Hi Marta, our sorter customers want a drum motor for their cross-belt carriages: a roller that drives the short belt itself, because there's no room for a motor beside it. It runs for about a second to load or drop a parcel, either way, then rests at least four. Parcels go up to 30 kg. I need 130 N of belt pull up to 2.3 m/s, 90 N at 3.3 m/s, and 250 N for under a second to get a heavy parcel moving. It also has to creep at 0.6 m/s without jerking. Belt tension and parcel together push sideways with up to 900 N.

The carriage is fixed. The roller must be 67 mm across, ±0.1, and the belt is 550 mm wide. The 6 mm steel side plates stand 663 ±1 mm apart. One has an open slot 16 mm wide, meant for an M20 x 1.5 axle with nuts; the other has a plain hole for an M8 screw. The roller has to go in without spreading the plates. The carriage's drive runs on 48 V DC ±10% and gives three phases, 15 A each continuously and 30 A for a second. It wants three on/off rotor position signals on 5 V and a 10 kilohm thermistor, through two M12 sockets (L-coded power, 8-pin A-coded signals). Warehouses are dusty and get splashed, so IP54 with the plugs in. Keep it under 8 kg, as one fitter holds it in place.

We'd make 10,000 a year, and I'd like each to cost us about €180. Other lengths will follow, so don't tie everything to this one. We're a turning shop with a small winding and assembly line. Tooling money covers small tools only, and nobody stocks 67 mm tube.

## Design

**What the belt asks of the axle**

The belt runs at a radius of 33.5 mm, so 130 N is 4.4 N·m and the 250 N start is 8.4 N·m. I rate the motor at 5 N·m and 400 W, with 11 N·m for under a second. Belt speeds of 0.6 and 3.3 m/s mean 171 and 941 rpm, so I design for 150 to 1,050 rpm. The sideways load I take as 1,000 N.

**Gears or no gears**

A small fast motor with a planetary gear would be shorter and lighter. At 6:1 it would turn at about 5,600 rpm. But every parcel reverses or restarts the roller, so the gears would take up their backlash under load each time, and a gearbox is one more precision assembly to pay for out of €180. Can a direct motor do it? With a gap radius of 26.25 mm and a 180 mm core, 5 N·m needs a shear of 5 / (2π × 0.02625² × 0.18) = 6.4 kPa, and the peak needs 14 kPa. That is modest for rare-earth magnets, so there are no gears.

The magnets go outside and the winding inside. With the rotor inside, the same 12 mm of teeth and 3.5 mm of yoke would fill the outer part of the 58 mm bore and leave a gap radius of about 13.5 mm. Torque per length goes with the radius squared, so I would keep about a quarter of it.

Mass limits the core's length. Each further 10 mm adds about 0.17 kg of core, sleeve, magnets and copper, so some 50 mm more would use up the 8 kg.

**One cartridge for every length**

The tube could itself carry the magnets' flux, but then it must be magnetic steel with a fine bore, made anew for each length. I put the magnets in a separate S235 sleeve, 264 mm long, 62.9 mm outside and 58 mm inside. Cost decides this: I hone 264 mm of bore, not 612 mm. Half a magnet's width, 3.9 mm, at about 1 T puts 1.6 T into the 2.45 mm wall, which is enough steel. Both motor caps press into the same plain bore that holds the magnets, so the bearings and the 0.5 mm air gap share one axis.

The tube is 304 stainless, 612 mm long with a 1.9 mm wall. As nobody stocks it, we have it rolled from strip, welded and sized. Only the seats for the two end caps are bored, to 63.6 mm. The sleeve has 0.3 mm of play in the tube and is glued; 11 N·m over that area is under 0.01 MPa. The cable end cap's flange, 0.05 mm tight in the tube, backs the glue.

**Getting in between fixed plates**

A shaft right through the roller would add about 0.8 kg and change with every length. So the main shaft stops at the motor's inner end and a short stub carries the tail.

The stub, of 303 stainless, slides in its 6203 bearing. A spring holds it in, only 3 mm proud of the cap. The plate stands 7 mm away, and the M8 screw draws the stub out 4 mm until its nose butts on the plate. The spring is then 14 mm long from 25 free, and at 7.6 N/mm it preloads the bearing with about 83 N. The same sliding fit takes the tube's growth: 612 mm × 17.3 × 10⁻⁶ × 50 K = 0.53 mm.

If all 1,000 N came on the tail, the bearing's centre, 22 mm from the plate, would give 22 N·m. At 20 N·m of tightening the screw pulls about 12 kN, and the nose lifts only at about 30 N·m.

The main shaft is C45. Its M20 thread has flats 16 mm apart for the slot, 1.1 mm below the thread's root, so the plate bears on solid steel. With the full 1,000 N at the first bearing, 33 mm from the plate, the stress is 33,000 / 480 = about 69 MPa. The cable passes through a 10.5 mm bore and its cores leave by a window in the 25.4 mm collar. A gland seals the cable, and epoxy round the jacket anchors it.

**Smooth at a creep**

Twelve slots and sixteen poles give 48 cogs a turn, one every 7.5°. I split the magnets into three rows and turn each 2.5° from the last, so that the cogging largely cancels. Moulded PBT rings set that angle, so nobody measures it at the bench. Short arcs also strain their glue less as the steel sleeve warms.

The drive needs only on/off signals, so three Hall latches do, and an encoder would be wasted money. They sit before three neighbouring teeth, under the magnets' ends, which overhang the core by 8 mm. The thermistor is bedded in the end winding.

**Making the rest**

Caps, shaft and stub are turned. Die-cast caps would still need their bearing seats machined, and the dies don't fit the tooling money. The core is stamped from 0.35 mm sheet, stacked, honed and epoxy coated, then needle wound and varnished. Magnets are pressed, sintered, ground and plated. The spacers and sensor carrier need two small moulds. The tail spring is coiled from 2 mm wire. Bearings, circlips, seal, key, wave washer, gland, nuts and moulded plugs are bought.

**Order of assembly**

The key and wound core go on the shaft, then the sensor carrier with its board. The cable is threaded through the gland and soldered, and the bore is potted. Inner circlip, shim and wave washer follow. Spacers and magnets are stacked in the sleeve against the inner cap, glued, and magnetised. The cable end cap with its bearing goes on the shaft, then its circlip and the seal. A guided slide brings the rotor over the stator, because the magnets pull hard. The cartridge slides into the tube and the flange is pressed flush. Last come the tail cap with its bearing and stub, the label, nuts and plugs.

**Check against the brief**

- Pull: rated 5 / 0.0335 = 149 N, and 400 W allows that up to 2.7 m/s and 121 N at 3.3 m/s. Peak is 328 N. Met on the estimated 0.39 N·m per ampere; to be tested.
- Current: 130 N needs 11.2 A and the full rating about 13 A, under 15 A. The 250 N start needs about 21.5 A, within the drive's 30 A but over the power plug's 16 A rating for under a second. That stays open: the plug's maker has to confirm a rating for such pulses, or a larger plug and socket must be agreed with the buyer.
- Supply: at 1,050 rpm the motor generates 0.39 × √(2/3) × 110 = 35 V peak between lines, against 43.2 V at the lowest supply. Giving 400 W there, it needs about 40 V, too near the limit for an estimate. The winding's resistance and inductance have to be worked out, then full speed tested at 43.2 V.
- Duty: about 50 W of copper loss at full torque, one second in five, averages 10 W, or nearly 30 W if every run needs the full 250 N throughout. The winding's temperature is to be tested. Full torque is not for continuous running.
- Creeping at 0.6 m/s: cogging is estimated at ±0.1 N·m; to be tested.
- Side load of 900 N: met with the plates in line. With 1,000 N on one end, the shaft's 69 MPa, tripled for the thread's notch, is 207 MPa against a yield of at least 300 MPa. The stub sees 22,000 / 430 = 51 MPa against 190 MPa.
- Diameter: 67 mm as drawn; ±0.1 to be measured on sized tubes. Belt: met, 612 mm of tube for 550.
- Plates: met. Nuts, washer and plate take 29 of the 31 mm of thread. Going in, the roller needs 659 mm where the tightest carriage has 662. Flats and slot are both 16 mm, so the flats need a minus tolerance, set once we know the slot's.
- Drive signals and plugs: met in kind, with three Hall latches on 5 V, a 10 kilohm thermistor and M12 plugs, L-coded and 8-pin A-coded. The drive's pin order is still to be asked.
- IP54: to be tested. The tail has only a 0.3 mm gap ahead of the bearing's own seal; if water passes, the tail cap needs a lip seal.
- Mass: met, 7.1 kg against 8.
- €180: not costed. The shared cartridge, short honed bore, Hall latches and small tools serve it.

Three bearings in one tube want straight mounting: holes in line within about 0.5 mm and the slotted plate square within about 0.1°. The brief gives neither, so the customers must tell us what their carriages hold, and the bending this adds to the shaft has to be worked out before release. Unpowered, the roller coasts. The glued and pressed build means that a worn one is exchanged whole.

design.py (build123d, millimetres) builds the pieces and their assembly, and ends with product, the parts list, where each made piece names the folder of its shop programs. Its other words: bodies: what moves as one, the first standing still; joins: how the copies of a body hold; joints: a tree, each at 0 in the pose drawn; after: joints that move first; flexible: thin and springy; cables: drawn only; order: each copy with the way it comes from, and how far; show: about six seconds of the product at work; stands: false if it is held, hung or bolted down; mounted: what a wall, door or bench holds; along: threaded on before the wire is fixed; part_of: the larger machine; in_place: wound, tied or threaded where it sits; carries: the load of its use; yearly: how many are made in a year; spec: the ratings, loads, sizes and flows of such a product; harnesses: wires and cables with their ends, holds and runs, cut to length.

FILE: design.py
"""Gearless conveyor drum motor, 48 V, 400 W, 5 N m: an outer-rotor cartridge in a stainless tube."""
import math

from build123d import *


TUBE_D, LENGTH = 67, 640  # the length includes the tail cap
TUBE_WALL, TUBE_SEAT, SEAT_ROOM = 1.9, 63.6, 2  # welded tube, bored only for the two caps
TUBE_BORE = TUBE_D - 2 * TUBE_WALL
EDGE, LEAD = 0.3, 1.5  # broken edges, and the length of the 15 degree lead-ins
LEAD_DROP = round(LEAD * math.tan(math.radians(15)), 1)
MOTOR_SPIGOT_L, TAIL_SPIGOT_L = 18, 30

# Fits, on the diameter
TAIL_CAP_GRIP, END_CAP_GRIP, MOTOR_CAP_GRIP, TAIL_RING_GRIP = 0.06, 0.05, 0.04, 0.02
SLEEVE_PLAY, CORE_PLAY, RING_PLAY, CARRIER_PLAY, PEG_PLAY, NTC_PLAY = 0.3, 0.03, 0.02, 0.2, 0.1, 1

# Sealed ball bearings to ISO 15: bore, outside, shoulder of the inner ring
MOTOR_JOURNAL, MOTOR_SEAT, MOTOR_RING = MOTOR_BEARING = 20, 42, 27  # 6004
STUB_D, TAIL_SEAT, TAIL_RING = TAIL_BEARING = 17, 40, 24.4  # 6203
BEARING_W, SHOULDER = 12, 3
SEAL_D, SEAL_W = 35, 7  # shaft seal DIN 3760 AS
# Circlips to DIN 471 and DIN 472: groove diameter, thickness, width, lug, plier hole, gap
SHAFT_CLIP, STUB_CLIP = (19, 1.2, 2.6, 4, 2, 3.6), (16.2, 1, 2.3, 3.8, 1.7, 3.3)
MOTOR_CLIP, TAIL_CLIP = (44.5, 1.75, 4.1, 5.9, 2.5, 7.1), (42.5, 1.75, 3.9, 5.8, 2.5, 7)
CLIP_PLAY = 0.1
# Washers: bore, outside, thickness
MOTOR_SHIM, TAIL_SHIM, WASHER = (20, 28, 1), (17, 24, 1), (21, 37, 3)  # DIN 988, ISO 7089
WAVE, WAVE_TURNS, WAVE_H = (20.5, 26.5, 0.4), 3, 4  # crest to crest, 7.6 free

# Tail end: z runs inward from the cap's face
NECK_D, NECK_L, WAIST_D, WAIST_Z, CAP_L, CAP_EDGE = 65, 17, 64.2, 20, 28, 0.5
LABEL_D, LABEL_T, RECESS_D, CAP_HOLE = 61, 0.25, 61.3, 21
CAP_WALL, TAIL_BEARING_Z, HOLLOW_D, HOLLOW_Z = 8, 9, 53, 27
STUB_OUT, STUB_FLATS, STUB_TURN, STUB_THREAD = 3, 15, 25, 8
STUB_TAP_L, STUB_DRILL, STUB_FLOOR = 16, 6.8, 18
STUB_COLLAR_D, STUB_COLLAR_Z, STUB_END = 20.4, 3, 44
# A spring holds the loose stub in. The frame stands 7 from the cap, and its screw draws the stub out by 4: the flats then take
# a spanner, the collar stands 1 proud, the 6203 has 83 N of preload, and the stub can still float 2 out and 4 in
SPRING_D, SPRING_WIRE, SPRING_COILS, SPRING_L, SPRING_FREE = 22.5, 2, 2.5, 18, 25
TAIL_CLIP_Z = TAIL_BEARING_Z + BEARING_W
TAIL_SHIM_Z = TAIL_CLIP_Z + SPRING_L
STUB_CLIP_Z = TAIL_SHIM_Z + TAIL_SHIM[2]
TUBE_L = LENGTH - CAP_L
TAIL_SEAT_Z = TUBE_L - TAIL_SPIGOT_L - SEAT_ROOM  # along the tube, from its cable end

# Motor cartridge: z runs inward from the tube's cable end, x points up
MOTOR_L, SLEEVE_D, SLEEVE_BORE = 278, TUBE_BORE - SLEEVE_PLAY, 58
END_FLANGE_D, END_FLANGE_T, INNER_FLANGE_D, INNER_FLANGE_T = TUBE_SEAT + END_CAP_GRIP, 11, 62.5, 3
SLEEVE_L, END_SEAT_Z = MOTOR_L - END_FLANGE_T - INNER_FLANGE_T, END_FLANGE_T + SEAT_ROOM
SLOTS, CORE_D, CORE_BORE, CORE_Z, CORE_L = 12, 52, 21, 70, 180
TOOTH_W, ROOT_R, TIP_R, SLOT_MOUTH, SLOT_FILLET = 4.8, 14, 24.4, 2.4, 0.6
INSULATION, COIL_GAP, END_TURN_R, END_TURN_L, LINK_L, WIRE_R = 0.2, 0.3, 23.6, 5.5, 2, 19
POLES, MAGNET_ROWS, MAGNET_L, MAGNET_ARC, AIR_GAP = 16, 3, 61, 17, 0.5
BOND = 0.15  # toughened acrylic, thick enough to give as the sleeve warms
MAGNET_Z = 62  # the first row overhangs the Hall latches
SKEW = 360 / math.lcm(SLOTS, POLES) / MAGNET_ROWS  # from row to row, so that their cogging cancels
SPACER_T, SPACER_TOOTH, SPACER_TOOTH_L = 2, (1.8, 2.4), 6
ROW_PITCH = MAGNET_L + SPACER_T

# Main shaft
SHAFT_OUT, SHAFT_END, SHAFT_FLATS = 37, 282, 16
THREAD_D, PITCH, THREAD_EDGE, THREAD_Z, RELIEF_D = 20, 1.5, 1.2, -6, 17.7
CREST_D = THREAD_D - 0.05  # 6g; when plated it still clears the bearing's bore
CONE_Z, JOURNAL_Z = -3.5, -0.5  # the lead-in for bearing and seal
NUT_FLATS, NUT_H = 30, 10  # ISO 4035
COLLAR_D, COLLAR_Z = 25.4, END_FLANGE_T + BEARING_W  # the collar stays as the bright bar
UNDERCUT, UNDERCUT_L = 0.5, 2  # run-outs for the grinding wheel
PASSAGE_D, GLAND_D, GLAND_TAP_L, GLAND_L, GLAND_FLATS, GLAND_H = 10.5, 12, 10, 7, 15, 21
WINDOW_Z, WINDOW_L, WINDOW_W, WINDOW_ROUND, WINDOW_FLAT, WINDOW_FLAT_L = 41, 26, 11, 1.5, 10, 30
WINDOW_SPAN = WINDOW_Z - WINDOW_FLAT_L / 2, WINDOW_Z + WINDOW_FLAT_L / 2
POTTING_Z = WINDOW_SPAN[0]
KEY_W, KEY_L, KEY_Z, KEY_DEPTH, KEY_RISE = 4, 20, 235, 2.5, 1.8  # DIN 6885 A; a small key spares the yoke
WAVE_Z = MOTOR_L - INNER_FLANGE_T - BEARING_W - WAVE_H  # preloads both motor bearings against their shoulders
SHIM_Z = WAVE_Z - MOTOR_SHIM[2]
OUTER_CLIP_Z, INNER_CLIP_Z = END_FLANGE_T - SHAFT_CLIP[1], SHIM_Z - SHAFT_CLIP[1]

# Sensor carrier and Hall board: a sector under the shaft, which leaves the phase joints above it open
SENSOR_TURN, SENSOR_ARC, BOARD_Z, BOARD_D, BOARD_BORE, BOARD_T = 180, 144, 58, 52.4, 26, 1.6
CARRIER_D, CARRIER_L, CARRIER_WALL, POST_ARC, PEG_T, PEG_L, DRAFT = 51.4, 6, 1.8, 90, 1.1, 2.5, 0.75
SCREW_R, SCREW_TURN, BOSS_D, PILOT_D, SCREW_HOLE = 19.5, 60, 5.4, 1.7, 2.6
SCREW_D, SCREW_L, HEAD_D, HEAD_H = 2.2, 6.5, 4.2, 1.8
SCREWS = [Rot(Z=turn) * Pos(SCREW_R) for turn in (SCREW_TURN, -SCREW_TURN)]
HALL_R, HALL_TURNS = 24.7, [n * 360 / SLOTS for n in (-1, 0, 1)]  # before three teeth in a row, one of each phase
HALL_BODY, HALL_LEAD, HALL_PITCH, HALL_HOLE = (1.5, 4.1, 3), 5, 1.27, 0.75  # TO-92S
HALLS = [Rot(Z=turn) * Pos(HALL_R) for turn in HALL_TURNS]
NTC_TURN, NTC_D, NTC_L, NTC_PITCH, NTC_HOLE = 30, 3.4, 3.5, 2.54, 0.8
NTC = Rot(Z=NTC_TURN) * Pos(WIRE_R)

PHASES = [("U", "yellow"), ("V", "green"), ("W", "blue")]
SIGNALS = [("HALL_A", "orange"), ("+5V", "red"), ("GND", "black"), ("HALL_B", "brown"), ("HALL_C", "grey"), ("NTC", "white")]
PHASE_AMPS, SIGNAL_AMPS, PHASE_PITCH = 12.9, 0.03, 8  # 0.39 N m an ampere
CABLE_D, CABLE_X, JACKET_Y, PLUG_Y, PLUG_SPREAD = 6.5, -88, 610, 550, 11
JACKET_Z, BREAKOUT_Z = POTTING_Z + 5, WINDOW_Z + 1
CABLE_LOOP = CABLE_X / 2, LENGTH + SHAFT_OUT + GLAND_H + 45, (TUBE_D + CABLE_D) / 4
POWER_PLUG, SIGNAL_PLUG, PLUG_THREAD, PLUG_THREAD_L = (18, 46), (15, 40), 12, 9  # diameter, length; both pass the nuts
POWER_AT, SIGNAL_AT = (CABLE_X + PLUG_SPREAD, PLUG_Y, POWER_PLUG[0] / 2), (CABLE_X - PLUG_SPREAD, PLUG_Y, SIGNAL_PLUG[0] / 2)


def clip_groove(clip, z):
    return clip[0], z, z + clip[1] + CLIP_PLAY


# Grooves: diameter, from, to
STUB_GROOVE, TAIL_GROOVE = clip_groove(STUB_CLIP, STUB_CLIP_Z - CLIP_PLAY), clip_groove(TAIL_CLIP, TAIL_CLIP_Z)
OUTER_GROOVE, INNER_GROOVE = clip_groove(SHAFT_CLIP, OUTER_CLIP_Z - CLIP_PLAY), clip_groove(SHAFT_CLIP, INNER_CLIP_Z)
JOURNAL_UNDERCUT = MOTOR_JOURNAL - UNDERCUT, COLLAR_Z - UNDERCUT_L, COLLAR_Z
CORE_UNDERCUT = CORE_BORE - UNDERCUT, CORE_Z, CORE_Z + UNDERCUT_L

ON_Z = (Align.CENTER, Align.CENTER, Align.MIN)
ON_X = (Align.MIN, Align.CENTER)
UNDER_Y = (Align.CENTER, Align.MAX)


def boss(d, start, end, mode=Mode.ADD):
    with Locations((0, 0, start)):
        Cylinder(d / 2, end - start, align=ON_Z, mode=mode)


def bore(d, start, end):
    boss(d, start, end, Mode.SUBTRACT)


def groove(d, start, end):
    bore(2 * d, start, end)
    boss(d, start, end)


def flats(turns, reach, start, end):
    with Locations(*[Rot(Z=turn) * Pos(reach, 0, start) for turn in turns]):
        Box(reach, 2 * reach, end - start, align=(*ON_X, Align.MIN), mode=Mode.SUBTRACT)


def sector(inside, outside, arc):
    """Part of a ring, symmetric about x."""
    with BuildSketch(mode=Mode.PRIVATE) as ring:
        Circle(outside / 2)
        Circle(inside / 2, mode=Mode.SUBTRACT)
        reach = outside * math.tan(math.radians(arc / 2))
        Polygon((0, 0), (outside, -reach), (outside, reach), align=None, mode=Mode.INTERSECT)
    return ring.sketch


def rims(*places):
    """The circular edges at these (diameter, z)."""
    return [e for e in edges().filter_by(GeomType.CIRCLE)
            if any(abs(2 * e.radius - d) < 0.1 and abs(e.arc_center.Z - z) < 0.01 for d, z in places)]


def lead_in(d, z):
    rim = rims((d, z))
    end_face = next(f for f in faces().filter_by(Plane.XY) if rim[0] in f.edges())
    chamfer(rim, LEAD_DROP, LEAD, reference=end_face)


def make_tube():
    with BuildPart() as tube:
        boss(TUBE_D, 0, TUBE_L)
        bore(TUBE_BORE, 0, TUBE_L)
        bore(TUBE_SEAT, 0, END_SEAT_Z)
        bore(TUBE_SEAT, TAIL_SEAT_Z, TUBE_L)
        chamfer(rims(*[(d, z) for d in (TUBE_D, TUBE_SEAT) for z in (0, TUBE_L)]), EDGE)
    return tube.part


def make_tail_cap():
    end = CAP_L + TAIL_SPIGOT_L
    with BuildPart() as cap:
        with BuildSketch(Plane.XZ):
            Polygon((0, 0), (NECK_D / 2, 0), (NECK_D / 2, NECK_L), (WAIST_D / 2, WAIST_Z), (TUBE_D / 2, CAP_L), (0, CAP_L), align=None)
        revolve(axis=Axis.Z)
        boss(TUBE_SEAT + TAIL_CAP_GRIP, CAP_L, end)
        bore(RECESS_D, 0, LABEL_T)
        bore(CAP_HOLE, 0, end)
        bore(TAIL_SEAT - 2 * SHOULDER, CAP_WALL, end)
        bore(TAIL_SEAT - TAIL_RING_GRIP, TAIL_BEARING_Z, end)  # 6203 seat, N7: still tight in the warm aluminium
        bore(*TAIL_GROOVE)
        bore(HOLLOW_D, HOLLOW_Z, end)
        chamfer(rims((NECK_D, 0), (TAIL_SEAT, HOLLOW_Z), (HOLLOW_D, end)), CAP_EDGE)
        lead_in(TUBE_SEAT, end)
    return cap.part


def make_label():
    with BuildPart() as label:
        boss(LABEL_D, 0, LABEL_T)
        bore(CAP_HOLE, 0, LABEL_T)
    return label.part


def make_tail_stub():
    with BuildPart() as stub:
        boss(STUB_D, -STUB_OUT, STUB_COLLAR_Z)
        boss(STUB_COLLAR_D, STUB_COLLAR_Z, TAIL_BEARING_Z)  # makes a gap seal in the cap's hole
        boss(STUB_D - RING_PLAY, TAIL_BEARING_Z, STUB_END)  # greased, and slides in the 6203
        groove(*STUB_GROOVE)
        chamfer(rims((STUB_D, -STUB_OUT), (STUB_D, STUB_END)), EDGE)
        flats((0, 180), STUB_FLATS / 2, -STUB_OUT, STUB_COLLAR_Z)
        bore(STUB_THREAD, -STUB_OUT, STUB_TAP_L - STUB_OUT)  # M8, ISO 261
        bore(STUB_DRILL, -STUB_OUT, STUB_FLOOR)
    return stub.part


def make_tail_spring():
    return make_ring(SPRING_D - 2 * SPRING_WIRE, SPRING_D, SPRING_L)


def make_main_shaft():
    with BuildPart() as shaft:
        boss(CREST_D, -SHAFT_OUT, THREAD_Z)  # M20 x 1.5, ISO 261
        boss(RELIEF_D, THREAD_Z, CONE_Z)
        with Locations((0, 0, CONE_Z)):
            Cone(RELIEF_D / 2, MOTOR_JOURNAL / 2, JOURNAL_Z - CONE_Z, align=ON_Z)
        boss(MOTOR_JOURNAL, JOURNAL_Z, COLLAR_Z)  # locating 6004, h5: this ring and its load stand still
        boss(COLLAR_D, COLLAR_Z, CORE_Z)
        boss(CORE_BORE - CORE_PLAY, CORE_Z, CORE_Z + CORE_L + LEAD)
        boss(MOTOR_JOURNAL - RING_PLAY, CORE_Z + CORE_L, SHAFT_END)  # floating 6004
        for sizes in (OUTER_GROOVE, JOURNAL_UNDERCUT, CORE_UNDERCUT, INNER_GROOVE):
            groove(*sizes)
        chamfer(rims((CREST_D, -SHAFT_OUT)), THREAD_EDGE)
        chamfer(rims((MOTOR_JOURNAL, SHAFT_END)), CAP_EDGE)
        lead_in(CORE_BORE, CORE_Z + CORE_L + LEAD)
        bore(PASSAGE_D, -SHAFT_OUT, WINDOW_Z)
        bore(GLAND_D, -SHAFT_OUT, GLAND_TAP_L - SHAFT_OUT)  # M12 x 1.5, EN 60423
        flats((90, 270), SHAFT_FLATS / 2, -SHAFT_OUT, THREAD_Z)  # well under the thread's root; they pass the torque to the frame's slot
        flats((0, 180), WINDOW_FLAT, *WINDOW_SPAN)
        with BuildSketch(Plane.YZ), Locations((0, WINDOW_Z)):
            SlotOverall(WINDOW_L, WINDOW_W, rotation=90)  # phase cores leave upward, signal cores downward
        extrude(amount=COLLAR_D, both=True, mode=Mode.SUBTRACT)
        fillet([e for f in faces().filter_by(Plane.YZ) for mouth in f.inner_wires() for e in mouth.edges()], WINDOW_ROUND)
        with BuildSketch(Plane.YZ.offset(CORE_BORE / 2 - KEY_DEPTH)), Locations((0, KEY_Z)):
            SlotOverall(KEY_L, KEY_W, rotation=90)
        extrude(amount=KEY_W, mode=Mode.SUBTRACT)
    return shaft.part


def make_potting():
    """Poured from the window onto the gland: anchors the cable's etched jacket in the shaft."""
    with BuildPart() as potting:
        boss(GLAND_D, GLAND_L - SHAFT_OUT, GLAND_TAP_L - SHAFT_OUT)
        boss(PASSAGE_D, GLAND_TAP_L - SHAFT_OUT, POTTING_Z)
        bore(CABLE_D, -SHAFT_OUT, POTTING_Z)
    return potting.part


def make_rotor_sleeve():
    with BuildPart() as sleeve:
        boss(SLEEVE_D, 0, SLEEVE_L)
        bore(SLEEVE_BORE, 0, SLEEVE_L)
        for z in (0, SLEEVE_L):
            lead_in(SLEEVE_D, z)
            chamfer(rims((SLEEVE_BORE, z)), EDGE)
    return sleeve.part


def motor_cap(flange_d, flange_t):
    end = flange_t + MOTOR_SPIGOT_L
    with BuildPart() as cap:
        boss(flange_d, 0, flange_t)
        boss(SLEEVE_BORE + MOTOR_CAP_GRIP, flange_t, end)
        bore(SEAL_D, 0, end)
        bore(MOTOR_SEAT, flange_t, end)  # 6004 seat, JS6: the sleeve closes it onto the ring
        bore(*clip_groove(MOTOR_CLIP, flange_t + BEARING_W))
        chamfer(rims((MOTOR_SEAT, end), (flange_d, 0)), EDGE)
        for d, z in ((SLEEVE_BORE, end), (flange_d, flange_t), (SEAL_D, 0)):
            lead_in(d, z)
    return cap.part


def make_cable_end_cap():
    """The flange holds the seal and grips the tube, ahead of the bearing."""
    return motor_cap(END_FLANGE_D, END_FLANGE_T)


def make_motor_cap():
    return motor_cap(INNER_FLANGE_D, INNER_FLANGE_T)


def slot_outlines(lining=0):
    with BuildSketch(mode=Mode.PRIVATE) as slots:
        Circle(TIP_R - lining)
        Circle(ROOT_R + lining, mode=Mode.SUBTRACT)
        with PolarLocations(0, SLOTS):
            Rectangle(CORE_D, TOOTH_W + 2 * lining, align=ON_X, mode=Mode.SUBTRACT)
        fillet(slots.vertices(), SLOT_FILLET - lining)
    return slots.sketch


def make_stator_core(stock=0):
    with BuildPart() as core:
        with BuildSketch():
            Circle(CORE_D / 2)
            Circle(CORE_BORE / 2 - stock, mode=Mode.SUBTRACT)
            Rectangle(CORE_BORE / 2 + KEY_RISE, KEY_W, align=ON_X, mode=Mode.SUBTRACT)  # keyway, under a tooth
            add(slot_outlines(), mode=Mode.SUBTRACT)
            with PolarLocations(TIP_R, SLOTS, 180 / SLOTS):
                Rectangle(TOOTH_W, SLOT_MOUTH, mode=Mode.SUBTRACT)
        extrude(amount=CORE_L)
    return core.part


def make_winding():
    """Twelve tooth coils, U V W in turn; a ring of links at the lead end joins them in star."""
    with BuildPart() as winding:
        with BuildSketch(Plane.XZ), Locations(*[(ROOT_R, z) for z in (-END_TURN_L, CORE_L)]):
            RectangleRounded(END_TURN_R - ROOT_R, END_TURN_L, LINK_L, align=Align.MIN)
        revolve(axis=Axis.Z)
        extrude(slot_outlines(INSULATION), CORE_L)
        with Locations((0, 0, LINK_L - END_TURN_L)), PolarLocations(WIRE_R, SLOTS, 180 / SLOTS):
            Box(ROOT_R, COIL_GAP, CORE_L + 2 * END_TURN_L, align=ON_Z, mode=Mode.SUBTRACT)
        with PolarLocations(WIRE_R, 1, SENSOR_TURN - NTC_TURN):
            bore(NTC_D + NTC_PLAY, -END_TURN_L, NTC_L - END_TURN_L)  # the thermistor's bed
    return winding.part


def make_magnet(stock=0):
    inner, outer = CORE_D / 2 + AIR_GAP - stock, SLEEVE_BORE / 2 - BOND + stock
    with BuildPart() as magnet:
        with BuildSketch(Plane.XZ.rotated((0, 0, -MAGNET_ARC / 2))), Locations((inner, -stock)):
            Rectangle(outer - inner, MAGNET_L + 2 * stock, align=Align.MIN)
        revolve(axis=Axis.Z, revolution_arc=MAGNET_ARC)
    return magnet.part


def make_magnet_spacer():
    """A ring at each end of a row. Its teeth part the magnets, and turn the next row by the skew."""
    outside = SLEEVE_BORE - CARRIER_PLAY
    with BuildPart() as spacer:
        boss(outside, -SPACER_T, 0)
        bore(outside - 2 * SPACER_T, -SPACER_T, 0)
        for z, turn, way in ((0, 0, 1), (-SPACER_T, -SKEW, -1)):
            with BuildSketch(Plane.XY.offset(z)), PolarLocations((outside - SPACER_T) / 2, POLES, 180 / POLES + turn):
                Rectangle(*SPACER_TOOTH)
            extrude(amount=way * SPACER_TOOTH_L, taper=DRAFT)
    return spacer.part


def make_sensor_carrier():
    """The board lies on z = 0. Below it, posts hold the latches between them, stand on the core and peg into two slot mouths."""
    parting, core = Plane.XY.offset(CARRIER_WALL - CARRIER_L), Plane.XY.offset(BOARD_Z - CORE_Z)
    hub_r, bore_r, pocket = COLLAR_D / 2 + CARRIER_WALL, (COLLAR_D + CARRIER_PLAY) / 2, HALL_BODY[1] + PEG_PLAY
    with BuildPart() as carrier:
        with BuildSketch(parting):
            add(sector(COLLAR_D, CARRIER_D, SENSOR_ARC))
            Circle(hub_r)
            Circle(bore_r, mode=Mode.SUBTRACT)
            with Locations(NTC):
                Circle((NTC_D + NTC_PLAY) / 2, mode=Mode.SUBTRACT)
        extrude(amount=-CARRIER_WALL)
        with BuildSketch(parting):
            add(sector(CARRIER_D - 2 * CARRIER_WALL, CARRIER_D, POST_ARC))
        extrude(amount=core.origin.Z - parting.origin.Z)
        with BuildSketch(), Locations(*HALLS), Locations((-HALL_BODY[0] / 2 - CARRIER_PLAY, 0)):
            Rectangle(pocket, pocket, align=ON_X)
        extrude(amount=core.origin.Z, mode=Mode.SUBTRACT)
        draft(faces().filter_by(Plane.XY, reverse=True), parting, -DRAFT)
        height = CARRIER_L - CARRIER_WALL
        lean = height * math.tan(math.radians(DRAFT))
        with Locations(parting):
            Cone(hub_r, hub_r - lean, height, align=ON_Z)
            Cone(bore_r, bore_r + lean, height, align=ON_Z, mode=Mode.SUBTRACT)
            with Locations(*SCREWS):
                Cone(BOSS_D / 2, BOSS_D / 2 - lean, height, align=ON_Z)
        with Locations(*SCREWS):
            bore(PILOT_D, -CARRIER_L, 0)
        with BuildSketch(core), PolarLocations(TIP_R + PEG_T / 2, 2, -180 / SLOTS, 720 / SLOTS):
            Rectangle(PEG_T, SLOT_MOUTH - PEG_PLAY)
        extrude(amount=-PEG_L, taper=DRAFT)
    return carrier.part


def make_hall_board():
    with BuildPart() as board:
        with BuildSketch():
            add(sector(BOARD_BORE, BOARD_D, SENSOR_ARC))
            with Locations(*SCREWS):
                Circle(SCREW_HOLE / 2, mode=Mode.SUBTRACT)
            with Locations(*HALLS), GridLocations(0, HALL_PITCH, 1, 3):
                Circle(HALL_HOLE / 2, mode=Mode.SUBTRACT)
            with Locations(NTC), GridLocations(0, NTC_PITCH, 1, 2):
                Circle(NTC_HOLE / 2, mode=Mode.SUBTRACT)
        extrude(amount=BOARD_T)
    return board.part


# Bought parts


def make_ring(inside, outside, width):
    with BuildPart() as ring:
        boss(outside, 0, width)
        bore(inside, 0, width)
    return ring.part


def make_bearing(inside, outside, shoulder):
    balls, raceway = [Pos(Z=BEARING_W / 2) * Torus(shoulder / 2, r) for r in (2, 2.1)]
    return make_ring(inside, shoulder, BEARING_W) + balls, make_ring(shoulder + 0.5, outside, BEARING_W) - raceway


def make_shaft_circlip(d, thickness, width, lug, hole, gap):
    r, across = d / 2, gap / 2 + hole
    with BuildPart() as clip:
        with BuildSketch() as flat:
            with Locations((0, 0.2 * width)):
                Circle(r + 0.8 * width)  # thins toward the lugs
            with Locations((0, -0.6 * r)), GridLocations(2 * across, 0, 2, 1):
                Rectangle(2 * hole, r + lug, align=UNDER_Y)
            Circle(r + lug, mode=Mode.INTERSECT)
            Circle(r, mode=Mode.SUBTRACT)
            Rectangle(gap, d, align=UNDER_Y, mode=Mode.SUBTRACT)
            fillet(flat.vertices(), 0.15 * width)
            with Locations((0, -math.sqrt((r + lug - hole) ** 2 - across**2))), GridLocations(2 * across, 0, 2, 1):
                Circle(hole / 2, mode=Mode.SUBTRACT)
        extrude(amount=thickness)
    return clip.part


def make_bore_circlip(d, thickness, width, lug, hole, gap):
    r, across = d / 2, gap / 2 + hole
    turn = math.asin(across / (r - lug + hole))
    with BuildPart() as clip:
        with BuildSketch() as flat:
            Circle(r + width)
            with Locations((0, -0.2 * width)):
                Circle(r - 0.8 * width, mode=Mode.SUBTRACT)  # thins toward the lugs
            with Locations(Rot(Z=math.degrees(turn)) * Pos(-gap / 4, -r)):
                Rectangle(across + hole, 2 * lug)
            mirror(about=Plane.YZ)
            Circle(r, mode=Mode.INTERSECT)
            Rectangle(gap, d, align=UNDER_Y, mode=Mode.SUBTRACT)
            fillet(flat.vertices(), 0.2 * width)
            with Locations((0, -across / math.tan(turn))), GridLocations(2 * across, 0, 2, 1):
                Circle(hole / 2, mode=Mode.SUBTRACT)
        extrude(amount=thickness)
    return clip.part


def make_wave_spring():
    inside, outside, sheet = WAVE
    pitch, turns = (WAVE_H - sheet / 2) / WAVE_TURNS, [math.radians(a) for a in range(30, 390, 10)]
    rise = (pitch - sheet / 2) / 2
    with BuildPart() as spring:
        for n in range(WAVE_TURNS):
            waves = [Edge.make_spline([(d / 2 * math.cos(a), d / 2 * math.sin(a), n * pitch + rise + (-1) ** n * rise * math.cos(3 * a))
                                       for a in turns], periodic=True) for d in (inside + n % 2 * sheet, outside - n % 2 * sheet)]
            extrude(Face.make_surface_from_curves(*waves), sheet, dir=(0, 0, 1))
    return spring.part


def make_seal():
    """The dust lip faces out at z = 0; the sprung lip and the hollow face the bearing."""
    h, w = (SEAL_D - MOTOR_JOURNAL) / 2, SEAL_W
    with BuildPart() as seal:
        with BuildSketch(Plane.XZ), Locations((MOTOR_JOURNAL / 2, 0)):
            Polygon((1.5, 0), (h, 0), (h, w), (5.5, w), (5.5, 2), (2.5, 2), (2.5, 6.5), (1.5, 6.5), (0, 5.2), (0, 4.8), (1.5, 2), (0, 0.7), (0, 0.3), align=None)
        revolve(axis=Axis.Z)
    return seal.part


def make_key():
    with BuildPart() as key:
        with BuildSketch():
            SlotOverall(KEY_L, KEY_W)
        extrude(amount=KEY_W)
        chamfer(faces().filter_by(Plane.XY).edges(), 0.2)
    return key.part


def make_nut():
    with BuildPart() as nut:
        with BuildSketch():
            RegularPolygon(NUT_FLATS / 2, 6, major_radius=False)
        extrude(amount=NUT_H)
        with BuildSketch(Plane.XZ) as section, Locations((THREAD_D / 2, 0)):
            Rectangle((NUT_FLATS - THREAD_D) / 2 + 2.5, NUT_H, align=Align.MIN)
            chamfer(section.vertices().group_by(Axis.X)[-1], 2)
        revolve(axis=Axis.Z, mode=Mode.INTERSECT)
    return nut.part


def make_screw():
    with BuildPart() as screw:
        boss(HEAD_D, 0, HEAD_H)
        fillet(rims((HEAD_D, HEAD_H)), HEAD_H / 3)
        boss(SCREW_D, -SCREW_L, 0)
    return screw.part


def make_thermistor():
    """Hangs under the board."""
    bead = BOARD_Z + END_TURN_L - CORE_Z
    with BuildPart() as thermistor:
        boss(NTC_D, bead - NTC_L, bead)
        fillet(rims((NTC_D, bead - NTC_L)), 1)
        with GridLocations(0, NTC_PITCH, 1, 2):
            boss(NTC_HOLE - 0.2, bead, BOARD_T + 1)
    return thermistor.part


def make_hall_latch():
    with BuildPart() as latch:
        with Locations((0, 0, -HALL_LEAD - HALL_BODY[2])):
            Box(*HALL_BODY, align=ON_Z)
        with GridLocations(0, HALL_PITCH, 1, 3):
            boss(HALL_HOLE - 0.25, -HALL_LEAD, BOARD_T + 1)
    return latch.part


def make_gland():
    # Body, sealing rings and dome nut, tightened on the cable
    with BuildPart() as gland:
        boss(GLAND_D, -GLAND_L, 0)
        boss(GLAND_FLATS - 0.5, 0, GLAND_H)
        fillet(rims((GLAND_FLATS - 0.5, GLAND_H)), 3)
        for z, height in ((1, 4), (7, 7)):
            with BuildSketch(Plane.XY.offset(z)):
                RegularPolygon(GLAND_FLATS / 2, 6, major_radius=False)
            extrude(amount=height)
        bore(CABLE_D, -GLAND_L, GLAND_H)
    return gland.part


def make_plug(d, length, pin_d, pins, centre_pin=False):
    # M12 x 1, IEC 61076-2, moulded onto its lead at z = 0
    end = length + PLUG_THREAD_L
    with BuildPart() as plug:
        Cone(d / 4, d / 2 - 1, length / 3, align=ON_Z)
        boss(d - 2, length / 3, length)
        boss(d, length - PLUG_THREAD_L, length)
        boss(PLUG_THREAD, length, end)
        bore(8.2, length, end)
        with Locations(*PolarLocations(2.6, pins).locations, *[Pos()] * centre_pin):
            boss(pin_d, length, end - 1.5)
    return plug.part


# Places on the roller's axis, measured from the tail or from the cable end


def tail(z, turn=0):
    return Plane((0, z, TUBE_D / 2), x_dir=(0, 0, 1), z_dir=(0, 1, 0)).location * Rot(Z=turn)


def spot(z, up=0):
    return [0, LENGTH - z, TUBE_D / 2 + up]


def motor(z, turn=0):
    return Plane(tuple(spot(z)), x_dir=(0, 0, 1), z_dir=(0, -1, 0)).location * Rot(Z=turn)


if __name__ == "__main__":
    inner_end, sensor = motor(MOTOR_L) * Rot(X=180), motor(BOARD_Z, SENSOR_TURN) * Rot(X=180)
    bearing_places = [motor(END_FLANGE_T), inner_end * Pos(Z=INNER_FLANGE_T)]
    rows = [motor(MAGNET_Z + row * ROW_PITCH, (row - 1) * SKEW) for row in range(MAGNET_ROWS + 1)]
    magnet_places = [row * Rot(Z=pole * 360 / POLES) for row in rows[:-1] for pole in range(POLES)]
    magnet, spacer, latch, nut, screw = make_magnet(), make_magnet_spacer(), make_hall_latch(), make_nut(), make_screw()
    motor_inner, motor_outer = make_bearing(*MOTOR_BEARING)
    tail_inner, tail_outer = make_bearing(*TAIL_BEARING)
    shaft_clip, motor_clip = make_shaft_circlip(*SHAFT_CLIP), make_bore_circlip(*MOTOR_CLIP)
    assembly = Compound(children=[
        motor(0) * make_tube(),  # Tube-1
        tail(0) * make_tail_cap(),  # Tail cap-1
        tail(0) * make_label(),  # Label-1
        tail(0, STUB_TURN) * make_tail_stub(),  # Tail stub-1
        tail(TAIL_BEARING_Z) * tail_inner,  # Tail bearing inner ring-1
        tail(TAIL_BEARING_Z) * tail_outer,  # Tail bearing outer ring-1
        tail(TAIL_CLIP_Z) * make_tail_spring(),  # Tail spring-1
        tail(TAIL_SHIM_Z) * make_ring(*TAIL_SHIM),  # Tail shim ring-1
        tail(STUB_CLIP_Z) * make_shaft_circlip(*STUB_CLIP),  # Stub circlip-1
        tail(TAIL_CLIP_Z) * make_bore_circlip(*TAIL_CLIP),  # Tail bore circlip-1
        motor(0) * make_main_shaft(),  # Main shaft-1
        motor(KEY_Z) * Pos(CORE_BORE / 2 - KEY_DEPTH) * Rot(Y=90) * make_key(),  # Key-1
        motor(CORE_Z) * make_stator_core(),  # Stator core-1
        motor(CORE_Z) * make_winding(),  # Winding-1
        sensor * make_sensor_carrier(),  # Sensor carrier-1
        sensor * make_hall_board(),  # Hall board-1
        *[sensor * place * latch for place in HALLS],  # Hall latch
        sensor * NTC * make_thermistor(),  # Thermistor-1
        *[sensor * place * Pos(Z=BOARD_T) * screw for place in SCREWS],  # Board screw
        motor(END_FLANGE_T) * make_rotor_sleeve(),  # Rotor sleeve-1
        *[place * magnet for place in magnet_places],  # Magnet
        *[place * spacer for place in rows],  # Magnet spacer
        motor(0) * make_cable_end_cap(),  # Cable end cap-1
        inner_end * make_motor_cap(),  # Motor cap-1
        *[place * motor_inner for place in bearing_places],  # Motor bearing inner ring
        *[place * motor_outer for place in bearing_places],  # Motor bearing outer ring
        *[place * Pos(Z=BEARING_W) * motor_clip for place in bearing_places],  # Motor bore circlip
        *[motor(z) * shaft_clip for z in (OUTER_CLIP_Z, INNER_CLIP_Z)],  # Shaft circlip
        motor(SHIM_Z) * make_ring(*MOTOR_SHIM),  # Shim ring-1
        motor(WAVE_Z) * make_wave_spring(),  # Motor wave washer-1
        motor(0) * make_seal(),  # Shaft seal-1
        motor(-SHAFT_OUT) * Rot(X=180) * make_gland(),  # Cable gland-1
        motor(0) * make_potting(),  # Potting-1
        *[motor(THREAD_Z - z) * nut for z in (NUT_H, 2 * NUT_H + WASHER[2])],  # Mounting nut
        motor(THREAD_Z - NUT_H - WASHER[2]) * make_ring(*WASHER),  # Mounting washer-1
        Pos(POWER_AT) * Rot(X=90) * make_plug(*POWER_PLUG, 1.5, 4),  # Power plug-1
        Pos(SIGNAL_AT) * Rot(X=90) * make_plug(*SIGNAL_PLUG, 0.8, 7, centre_pin=True),  # Signal plug-1
    ])

UP, OUTWARD, TAILWARD = [0, 0, 1], [0, 1, 0], [0, -1, 0]
MAGNETS = [f"Magnet-{n + 1}" for n in range(POLES * MAGNET_ROWS)]
CAPS = {1: "Cable end cap-1", 2: "Motor cap-1"}  # by the number of their bearing
SPACERS, LATCHES = [f"Magnet spacer-{n + 1}" for n in range(MAGNET_ROWS + 1)], [f"Hall latch-{n + 1}" for n in range(len(HALLS))]


def put(copies, way, travel):
    return {"put": copies if isinstance(copies, list) else [copies], "from": way, "travel": travel}


def rings(bearing, n):
    return [f"{bearing} bearing {ring} ring-{n}" for ring in ("inner", "outer")]


def spring_part(name, grams, finish="blackened steel"):
    return {"bought": name, "material": "spring steel", "finish": finish, "grams": grams}


product = {
    "name": "48 V DC conveyor drum motor",
    "yearly": 10000,
    "pieces": {
        "Tube": {"folder": "tube", "material": "stainless steel 304", "finish": "brushed stainless steel"},
        "Tail cap": {"folder": "tail_cap", "material": "aluminium 6061-T6", "finish": "aluminium"},
        "Label": {"folder": "label", "material": "polyester film", "finish": "#235aa8 plastic"},
        "Tail stub": {"folder": "tail_stub", "material": "stainless steel 303", "finish": "stainless steel"},
        "Tail spring": {"folder": "tail_spring", "material": "spring steel", "finish": "bright steel"},
        "Potting": {"folder": "potting", "material": "cast epoxy", "finish": "black plastic"},
        "Main shaft": {"folder": "main_shaft", "material": "steel C45", "finish": "zinc steel"},
        "Stator core": {"folder": "stator_core", "material": "electrical steel M270-35A", "finish": "dark green epoxy"},
        "Winding": {"folder": "winding", "material": "copper winding", "finish": "copper"},
        "Rotor sleeve": {"folder": "rotor_sleeve", "material": "mild steel S235", "finish": "phosphated steel"},
        "Magnet": {"folder": "magnet", "material": "magnet NdFeB", "finish": "nickel"},
        "Magnet spacer": {"folder": "magnet_spacer", "material": "PBT-GF30", "finish": "black plastic"},
        "Cable end cap": {"folder": "cable_end_cap", "material": "aluminium 6061-T6", "finish": "aluminium"},
        "Motor cap": {"folder": "motor_cap", "material": "aluminium 6061-T6", "finish": "aluminium"},
        "Sensor carrier": {"folder": "sensor_carrier", "material": "PBT-GF30 V0", "finish": "black plastic"},
        "Hall board": {"folder": "hall_board", "material": "FR4", "finish": "green plastic"},
        "Motor bearing inner ring": {"bought": "BEARING 6004"},  # ordered as 6004-2RS/C4, for the tight seat
        "Motor bearing outer ring": {"bought": "BEARING 6004"},
        "Tail bearing inner ring": {"bought": "BEARING 6203"},  # ordered as 6203-2RS/C4, for the tight seat
        "Tail bearing outer ring": {"bought": "BEARING 6203"},
        "Shaft circlip": spring_part("shaft circlip DIN 471 20 x 1.2, groove 19 x 1.3", 1.3),
        "Stub circlip": spring_part("shaft circlip DIN 471 17 x 1, groove 16.2 x 1.1", 0.8),
        "Motor bore circlip": spring_part("bore circlip DIN 472 42 x 1.75, groove 44.5 x 1.85", 5.4),
        "Tail bore circlip": spring_part("bore circlip DIN 472 40 x 1.75, groove 42.5 x 1.85", 5),
        "Motor wave washer": {**spring_part("wave spring washer 20.5 x 26.5 x 0.4, three turns crest to crest, 100 N", 2.1, "bright steel"), "flexible": True},
        "Shaft seal": {"bought": "rotary shaft seal 20 x 35 x 7, type AS, nbr", "material": "rubber NBR", "finish": "black rubber", "grams": 10},
        "Tail shim ring": {"bought": "shim ring 17 x 24 x 1, steel, DIN 988", "material": "steel strip, cold rolled", "finish": "steel", "grams": 1.8},
        "Shim ring": {"bought": "shim ring 20 x 28 x 1, steel, DIN 988", "material": "steel strip, cold rolled", "finish": "steel", "grams": 2.4},
        "Key": {"bought": "parallel key DIN6885 A 4 x 4 x 20, steel C45", "material": "steel C45", "finish": "bright steel", "grams": 2.4},
        "Mounting nut": {"bought": "ISO4035 M20x1.5"},
        "Mounting washer": {"bought": "ISO7089 M20"},
        "Board screw": {"bought": "TAPPING 2.2x6.5"},
        "Thermistor": {"bought": "NTC thermistor 10k, radial bead, 155 C", "material": "epoxy", "finish": "black plastic", "grams": 0.1},
        "Hall latch": {"bought": "Hall latch SS41F, TO-92S, 150 C", "material": "epoxy", "finish": "black plastic", "grams": 0.1},
        "Cable gland": {"bought": "nylon cable gland M12 x 1.5 without locknut, for 3.5 to 7 mm, IP68", "material": "PA6", "finish": "black plastic", "grams": 3.9,
                        "threads": [{"male": True, "d": GLAND_D, "pitch": PITCH, "from": [0, 0, 0], "to": [0, 0, -GLAND_L]}]},
        "Power plug": {"bought": "moulded cable plug M12 L, 4 pins, 63 V, 16 A, IP67", "material": "TPU", "finish": "black plastic", "grams": 18},
        "Signal plug": {"bought": "moulded cable plug M12 A, 8 pins, screened, 30 V, 2 A, IP67", "material": "TPU", "finish": "black plastic", "grams": 13},
    },
    "bodies": {
        "stator": ["Main shaft-1", "Tail stub-1"],  # only the sorter's frame joins these two
        "drum": ["Tube-1", "Tail cap-1", "Label-1", "Tail bearing outer ring-1", "Tail bore circlip-1", "Rotor sleeve-1", *MAGNETS, *SPACERS,
                 *CAPS.values(), "Shaft seal-1", *[f"Motor {piece}-{n}" for piece in ("bearing outer ring", "bore circlip") for n in CAPS]],
    },
    "joins": [
        ["Stator core-1", "Main shaft-1", "glue"],  # retaining compound carries the torque from every sheet; the key backs it
        ["Winding-1", "Stator core-1", "glue"],  # wound on the teeth and varnished
        ["Sensor carrier-1", "Main shaft-1", "glue"], ["Potting-1", "Main shaft-1", "glue"],
        ["Thermistor-1", "Hall board-1", "solder"], ["Thermistor-1", "Winding-1", "glue"],
        *[[copy, "Hall board-1", "solder"] for copy in LATCHES], *[[copy, "Sensor carrier-1", "glue"] for copy in LATCHES],
        ["Tail cap-1", "Tube-1", "press"], ["Cable end cap-1", "Tube-1", "press"],  # with retaining compound
        ["Rotor sleeve-1", "Tube-1", "glue"],  # a slip fit; its toughened glue cures with both shaft ends clamped in line
        ["Tail bearing outer ring-1", "Tail cap-1", "press"], ["Label-1", "Tail cap-1", "glue"], ["Shaft seal-1", "Cable end cap-1", "press"],
        *[[cap, "Rotor sleeve-1", "press"] for cap in CAPS.values()],
        *[[f"Motor bearing outer ring-{n}", cap, "press"] for n, cap in CAPS.items()],  # a push fit until the cap is pressed in
        ["Stub circlip-1", "Tail stub-1", "snap"], ["Tail bore circlip-1", "Tail cap-1", "snap"],
        *[[f"Shaft circlip-{n}", "Main shaft-1", "snap"] for n in (1, 2)], *[[f"Motor bore circlip-{n}", cap, "snap"] for n, cap in CAPS.items()],
        *[[copy, "Rotor sleeve-1", "glue"] for copy in MAGNETS + SPACERS],  # north and south face inward in turn
    ],
    "joints": [{"name": "run", "type": "hinge", "on": "stator", "moves": "drum", "at": spot(END_FLANGE_T + BEARING_W / 2), "axis": OUTWARD}],
    "harnesses": [{
        "name": "Motor cable", "after": "Cable gland-1",
        "ends": {
            # Each phase joint is covered by a shrink sleeve
            "coils": {"on": "Winding-1", "by": "solder", "at": spot(CORE_Z - END_TURN_L, WIRE_R), "out": OUTWARD, "row": [1, 0, 0], "pitch": PHASE_PITCH},
            "hall": {"board": "Hall board-1", "ref": "J1", "fitted_in_place": True},
            "inner": {"by": "strip", "at": spot(JACKET_Z), "along": OUTWARD},
            "outer": {"by": "strip", "at": [CABLE_X, JACKET_Y, CABLE_D / 2], "along": TAILWARD},
            "power": {"on": "Power plug-1", "drawn": "Power plug-1", "by": "M12 power 4", "at": POWER_AT, "out": OUTWARD},
            "signal": {"on": "Signal plug-1", "drawn": "Signal plug-1", "by": "M12 8", "at": SIGNAL_AT, "out": OUTWARD},
        },
        "holds": {"gland": {"by": "Cable gland-1", "at": spot(-SHAFT_OUT - GLAND_H / 2), "along": OUTWARD},
                  "potting": {"by": "Potting-1", "at": spot(COLLAR_Z), "along": OUTWARD, "after": "Potting-1"}},
        "runs": [{"via": ["coils", 40, spot(BREAKOUT_Z + 4, COLLAR_D / 3), "inner"], "cover": "sleeve"},  # glass fibre
                 {"via": ["hall", 30, spot(BREAKOUT_Z, -COLLAR_D / 3), "inner"], "cover": "sleeve"},
                 ["inner", JACKET_Z - COLLAR_Z, "potting", COLLAR_Z + SHAFT_OUT + GLAND_H / 2, "gland", 245, CABLE_LOOP, "outer"],
                 *[{"via": ["outer", 62, plug], "cover": "shrink"} for plug in ("power", "signal")]],  # glue-lined: it seals the jacket's end
        "wires": [*[[net, f"{a}.{n}", f"{b}.{net}", f"1.5 mm2 {colour} PTFE", PHASE_AMPS]
                    for a, b in (("coils", "inner"), ("power", "outer")) for n, (net, colour) in enumerate(PHASES, 1)],
                  *[[net, f"{a}.{n}", f"{b}.{net}", f"AWG26 {colour} PTFE", SIGNAL_AMPS]
                    for a, b in (("hall", "inner"), ("signal", "outer")) for n, (net, colour) in enumerate(SIGNALS, 1)],
                  ["SCREEN", "signal.8", "outer.SCREEN", "AWG26 violet PTFE"]],
        # The screen lies round the six signal cores only; its drain wire is earthed at the controller
        "cables": [{"kind": "3x1.5+6x0.14 screened PTFE cable", "d": CABLE_D, "from": "inner", "to": "outer",
                    "cores": [*[[net, net, net, colour, PHASE_AMPS] for net, colour in PHASES],
                              *[[net, net, net, f"{colour} 0.14 mm2", SIGNAL_AMPS] for net, colour in SIGNALS]]}],
    }],
    # The gland, and all that follows it from the cable end, is first threaded over the cable
    "order": [
        {"put": ["Main shaft-1"]}, put("Key-1", UP, 10),
        {"group": "wound core", "steps": [{"put": ["Stator core-1"]}, {"put": ["Winding-1"], "in_place": "wound"}]},
        put("@wound core", TAILWARD, 230),
        {"group": "sensor", "steps": [{"put": ["Hall board-1"]}, put("Sensor carrier-1", TAILWARD, 15),
                                      put(["Board screw-1", "Board screw-2"], OUTWARD, 15), put([*LATCHES, "Thermistor-1"], TAILWARD, 20)]},
        put("@sensor", OUTWARD, 115), put("Cable gland-1", OUTWARD, 15), {"put": ["Potting-1"], "in_place": "poured"},
        put("Shaft circlip-2", TAILWARD, 30), put("Shim ring-1", TAILWARD, 30), put("Motor wave washer-1", TAILWARD, 30),
        *[{"group": f"cap {n}", "steps": [{"put": [CAPS[n]]}, put(rings("Motor", n), way, 25), put(f"Motor bore circlip-{n}", way, 15)]}
          for n, way in ((1, TAILWARD), (2, OUTWARD))],
        # Spacers and magnets are stacked against the inner cap on a mandrel, and magnetised once the glue has cured
        {"group": "rotor", "steps": [{"put": ["Rotor sleeve-1"]}, put("@cap 2", TAILWARD, 30), put(SPACERS[-1], OUTWARD, SLEEVE_L),
                                     *[put(copies, OUTWARD, SLEEVE_L) for row in reversed(range(MAGNET_ROWS))
                                       for copies in (MAGNETS[row * POLES:(row + 1) * POLES], SPACERS[row])]]},
        put("@cap 1", OUTWARD, 95), put("Shaft circlip-1", OUTWARD, 75), put("Shaft seal-1", OUTWARD, 70),
        put("@rotor", TAILWARD, 280),  # on a guided slide, with the shaft held at its thread and centre hole against the magnets' pull
        put("Tube-1", TAILWARD, 290),  # slides on; only the cap's flange is pressed, until the flat ram meets the tube
        {"group": "stub", "steps": [{"put": ["Tail stub-1"]}, put(rings("Tail", 1), OUTWARD, 40), put("Tail spring-1", OUTWARD, 30),
                                    put("Tail shim ring-1", OUTWARD, 10), put("Stub circlip-1", OUTWARD, 10), put("Tail cap-1", TAILWARD, 65),
                                    put("Tail bore circlip-1", OUTWARD, 45)]},
        put("@stub", TAILWARD, 35), put("Label-1", TAILWARD, 10),
        put("Mounting nut-1", OUTWARD, 60), put("Mounting washer-1", OUTWARD, 50), put("Mounting nut-2", OUTWARD, 45),
        put(["Power plug-1", "Signal plug-1"], TAILWARD, 15),
    ],
    "show": [{"move": {"run": 1080}, "seconds": 3}, {"move": {"run": 0}, "seconds": 3}],
    "carries": [{"on": ["Tube-1"], "newtons": 350}],
    "stands": False, "mounted": ["Main shaft-1", "Tail stub-1"], "part_of": "cross-belt sorter",
    "spec": {
        "volts": 48, "watts": 400, "ip": 54, "grams": 7100,  # the controller has the fuse and current limit
        "mates": [["Main shaft-1", "M20x1.5"], ["Tail stub-1", "M8"], ["Main shaft-1", "shaft seat 6004"],
                  *[[cap, "housing seat 6004"] for cap in CAPS.values()], ["Tail cap-1", "housing seat 6203"]],
        "work": [{"drive": "run", "by": "motor", "out": "run", "travel": 360, "newtons": 5000, "rated": 5000}],
        "loads": [{"on": "Tube-1", "newtons": 1000, "way": [1, 0, 0]}, {"joint": "run", "newton_metres": 11}],  # belt tension, peak torque
    },
}
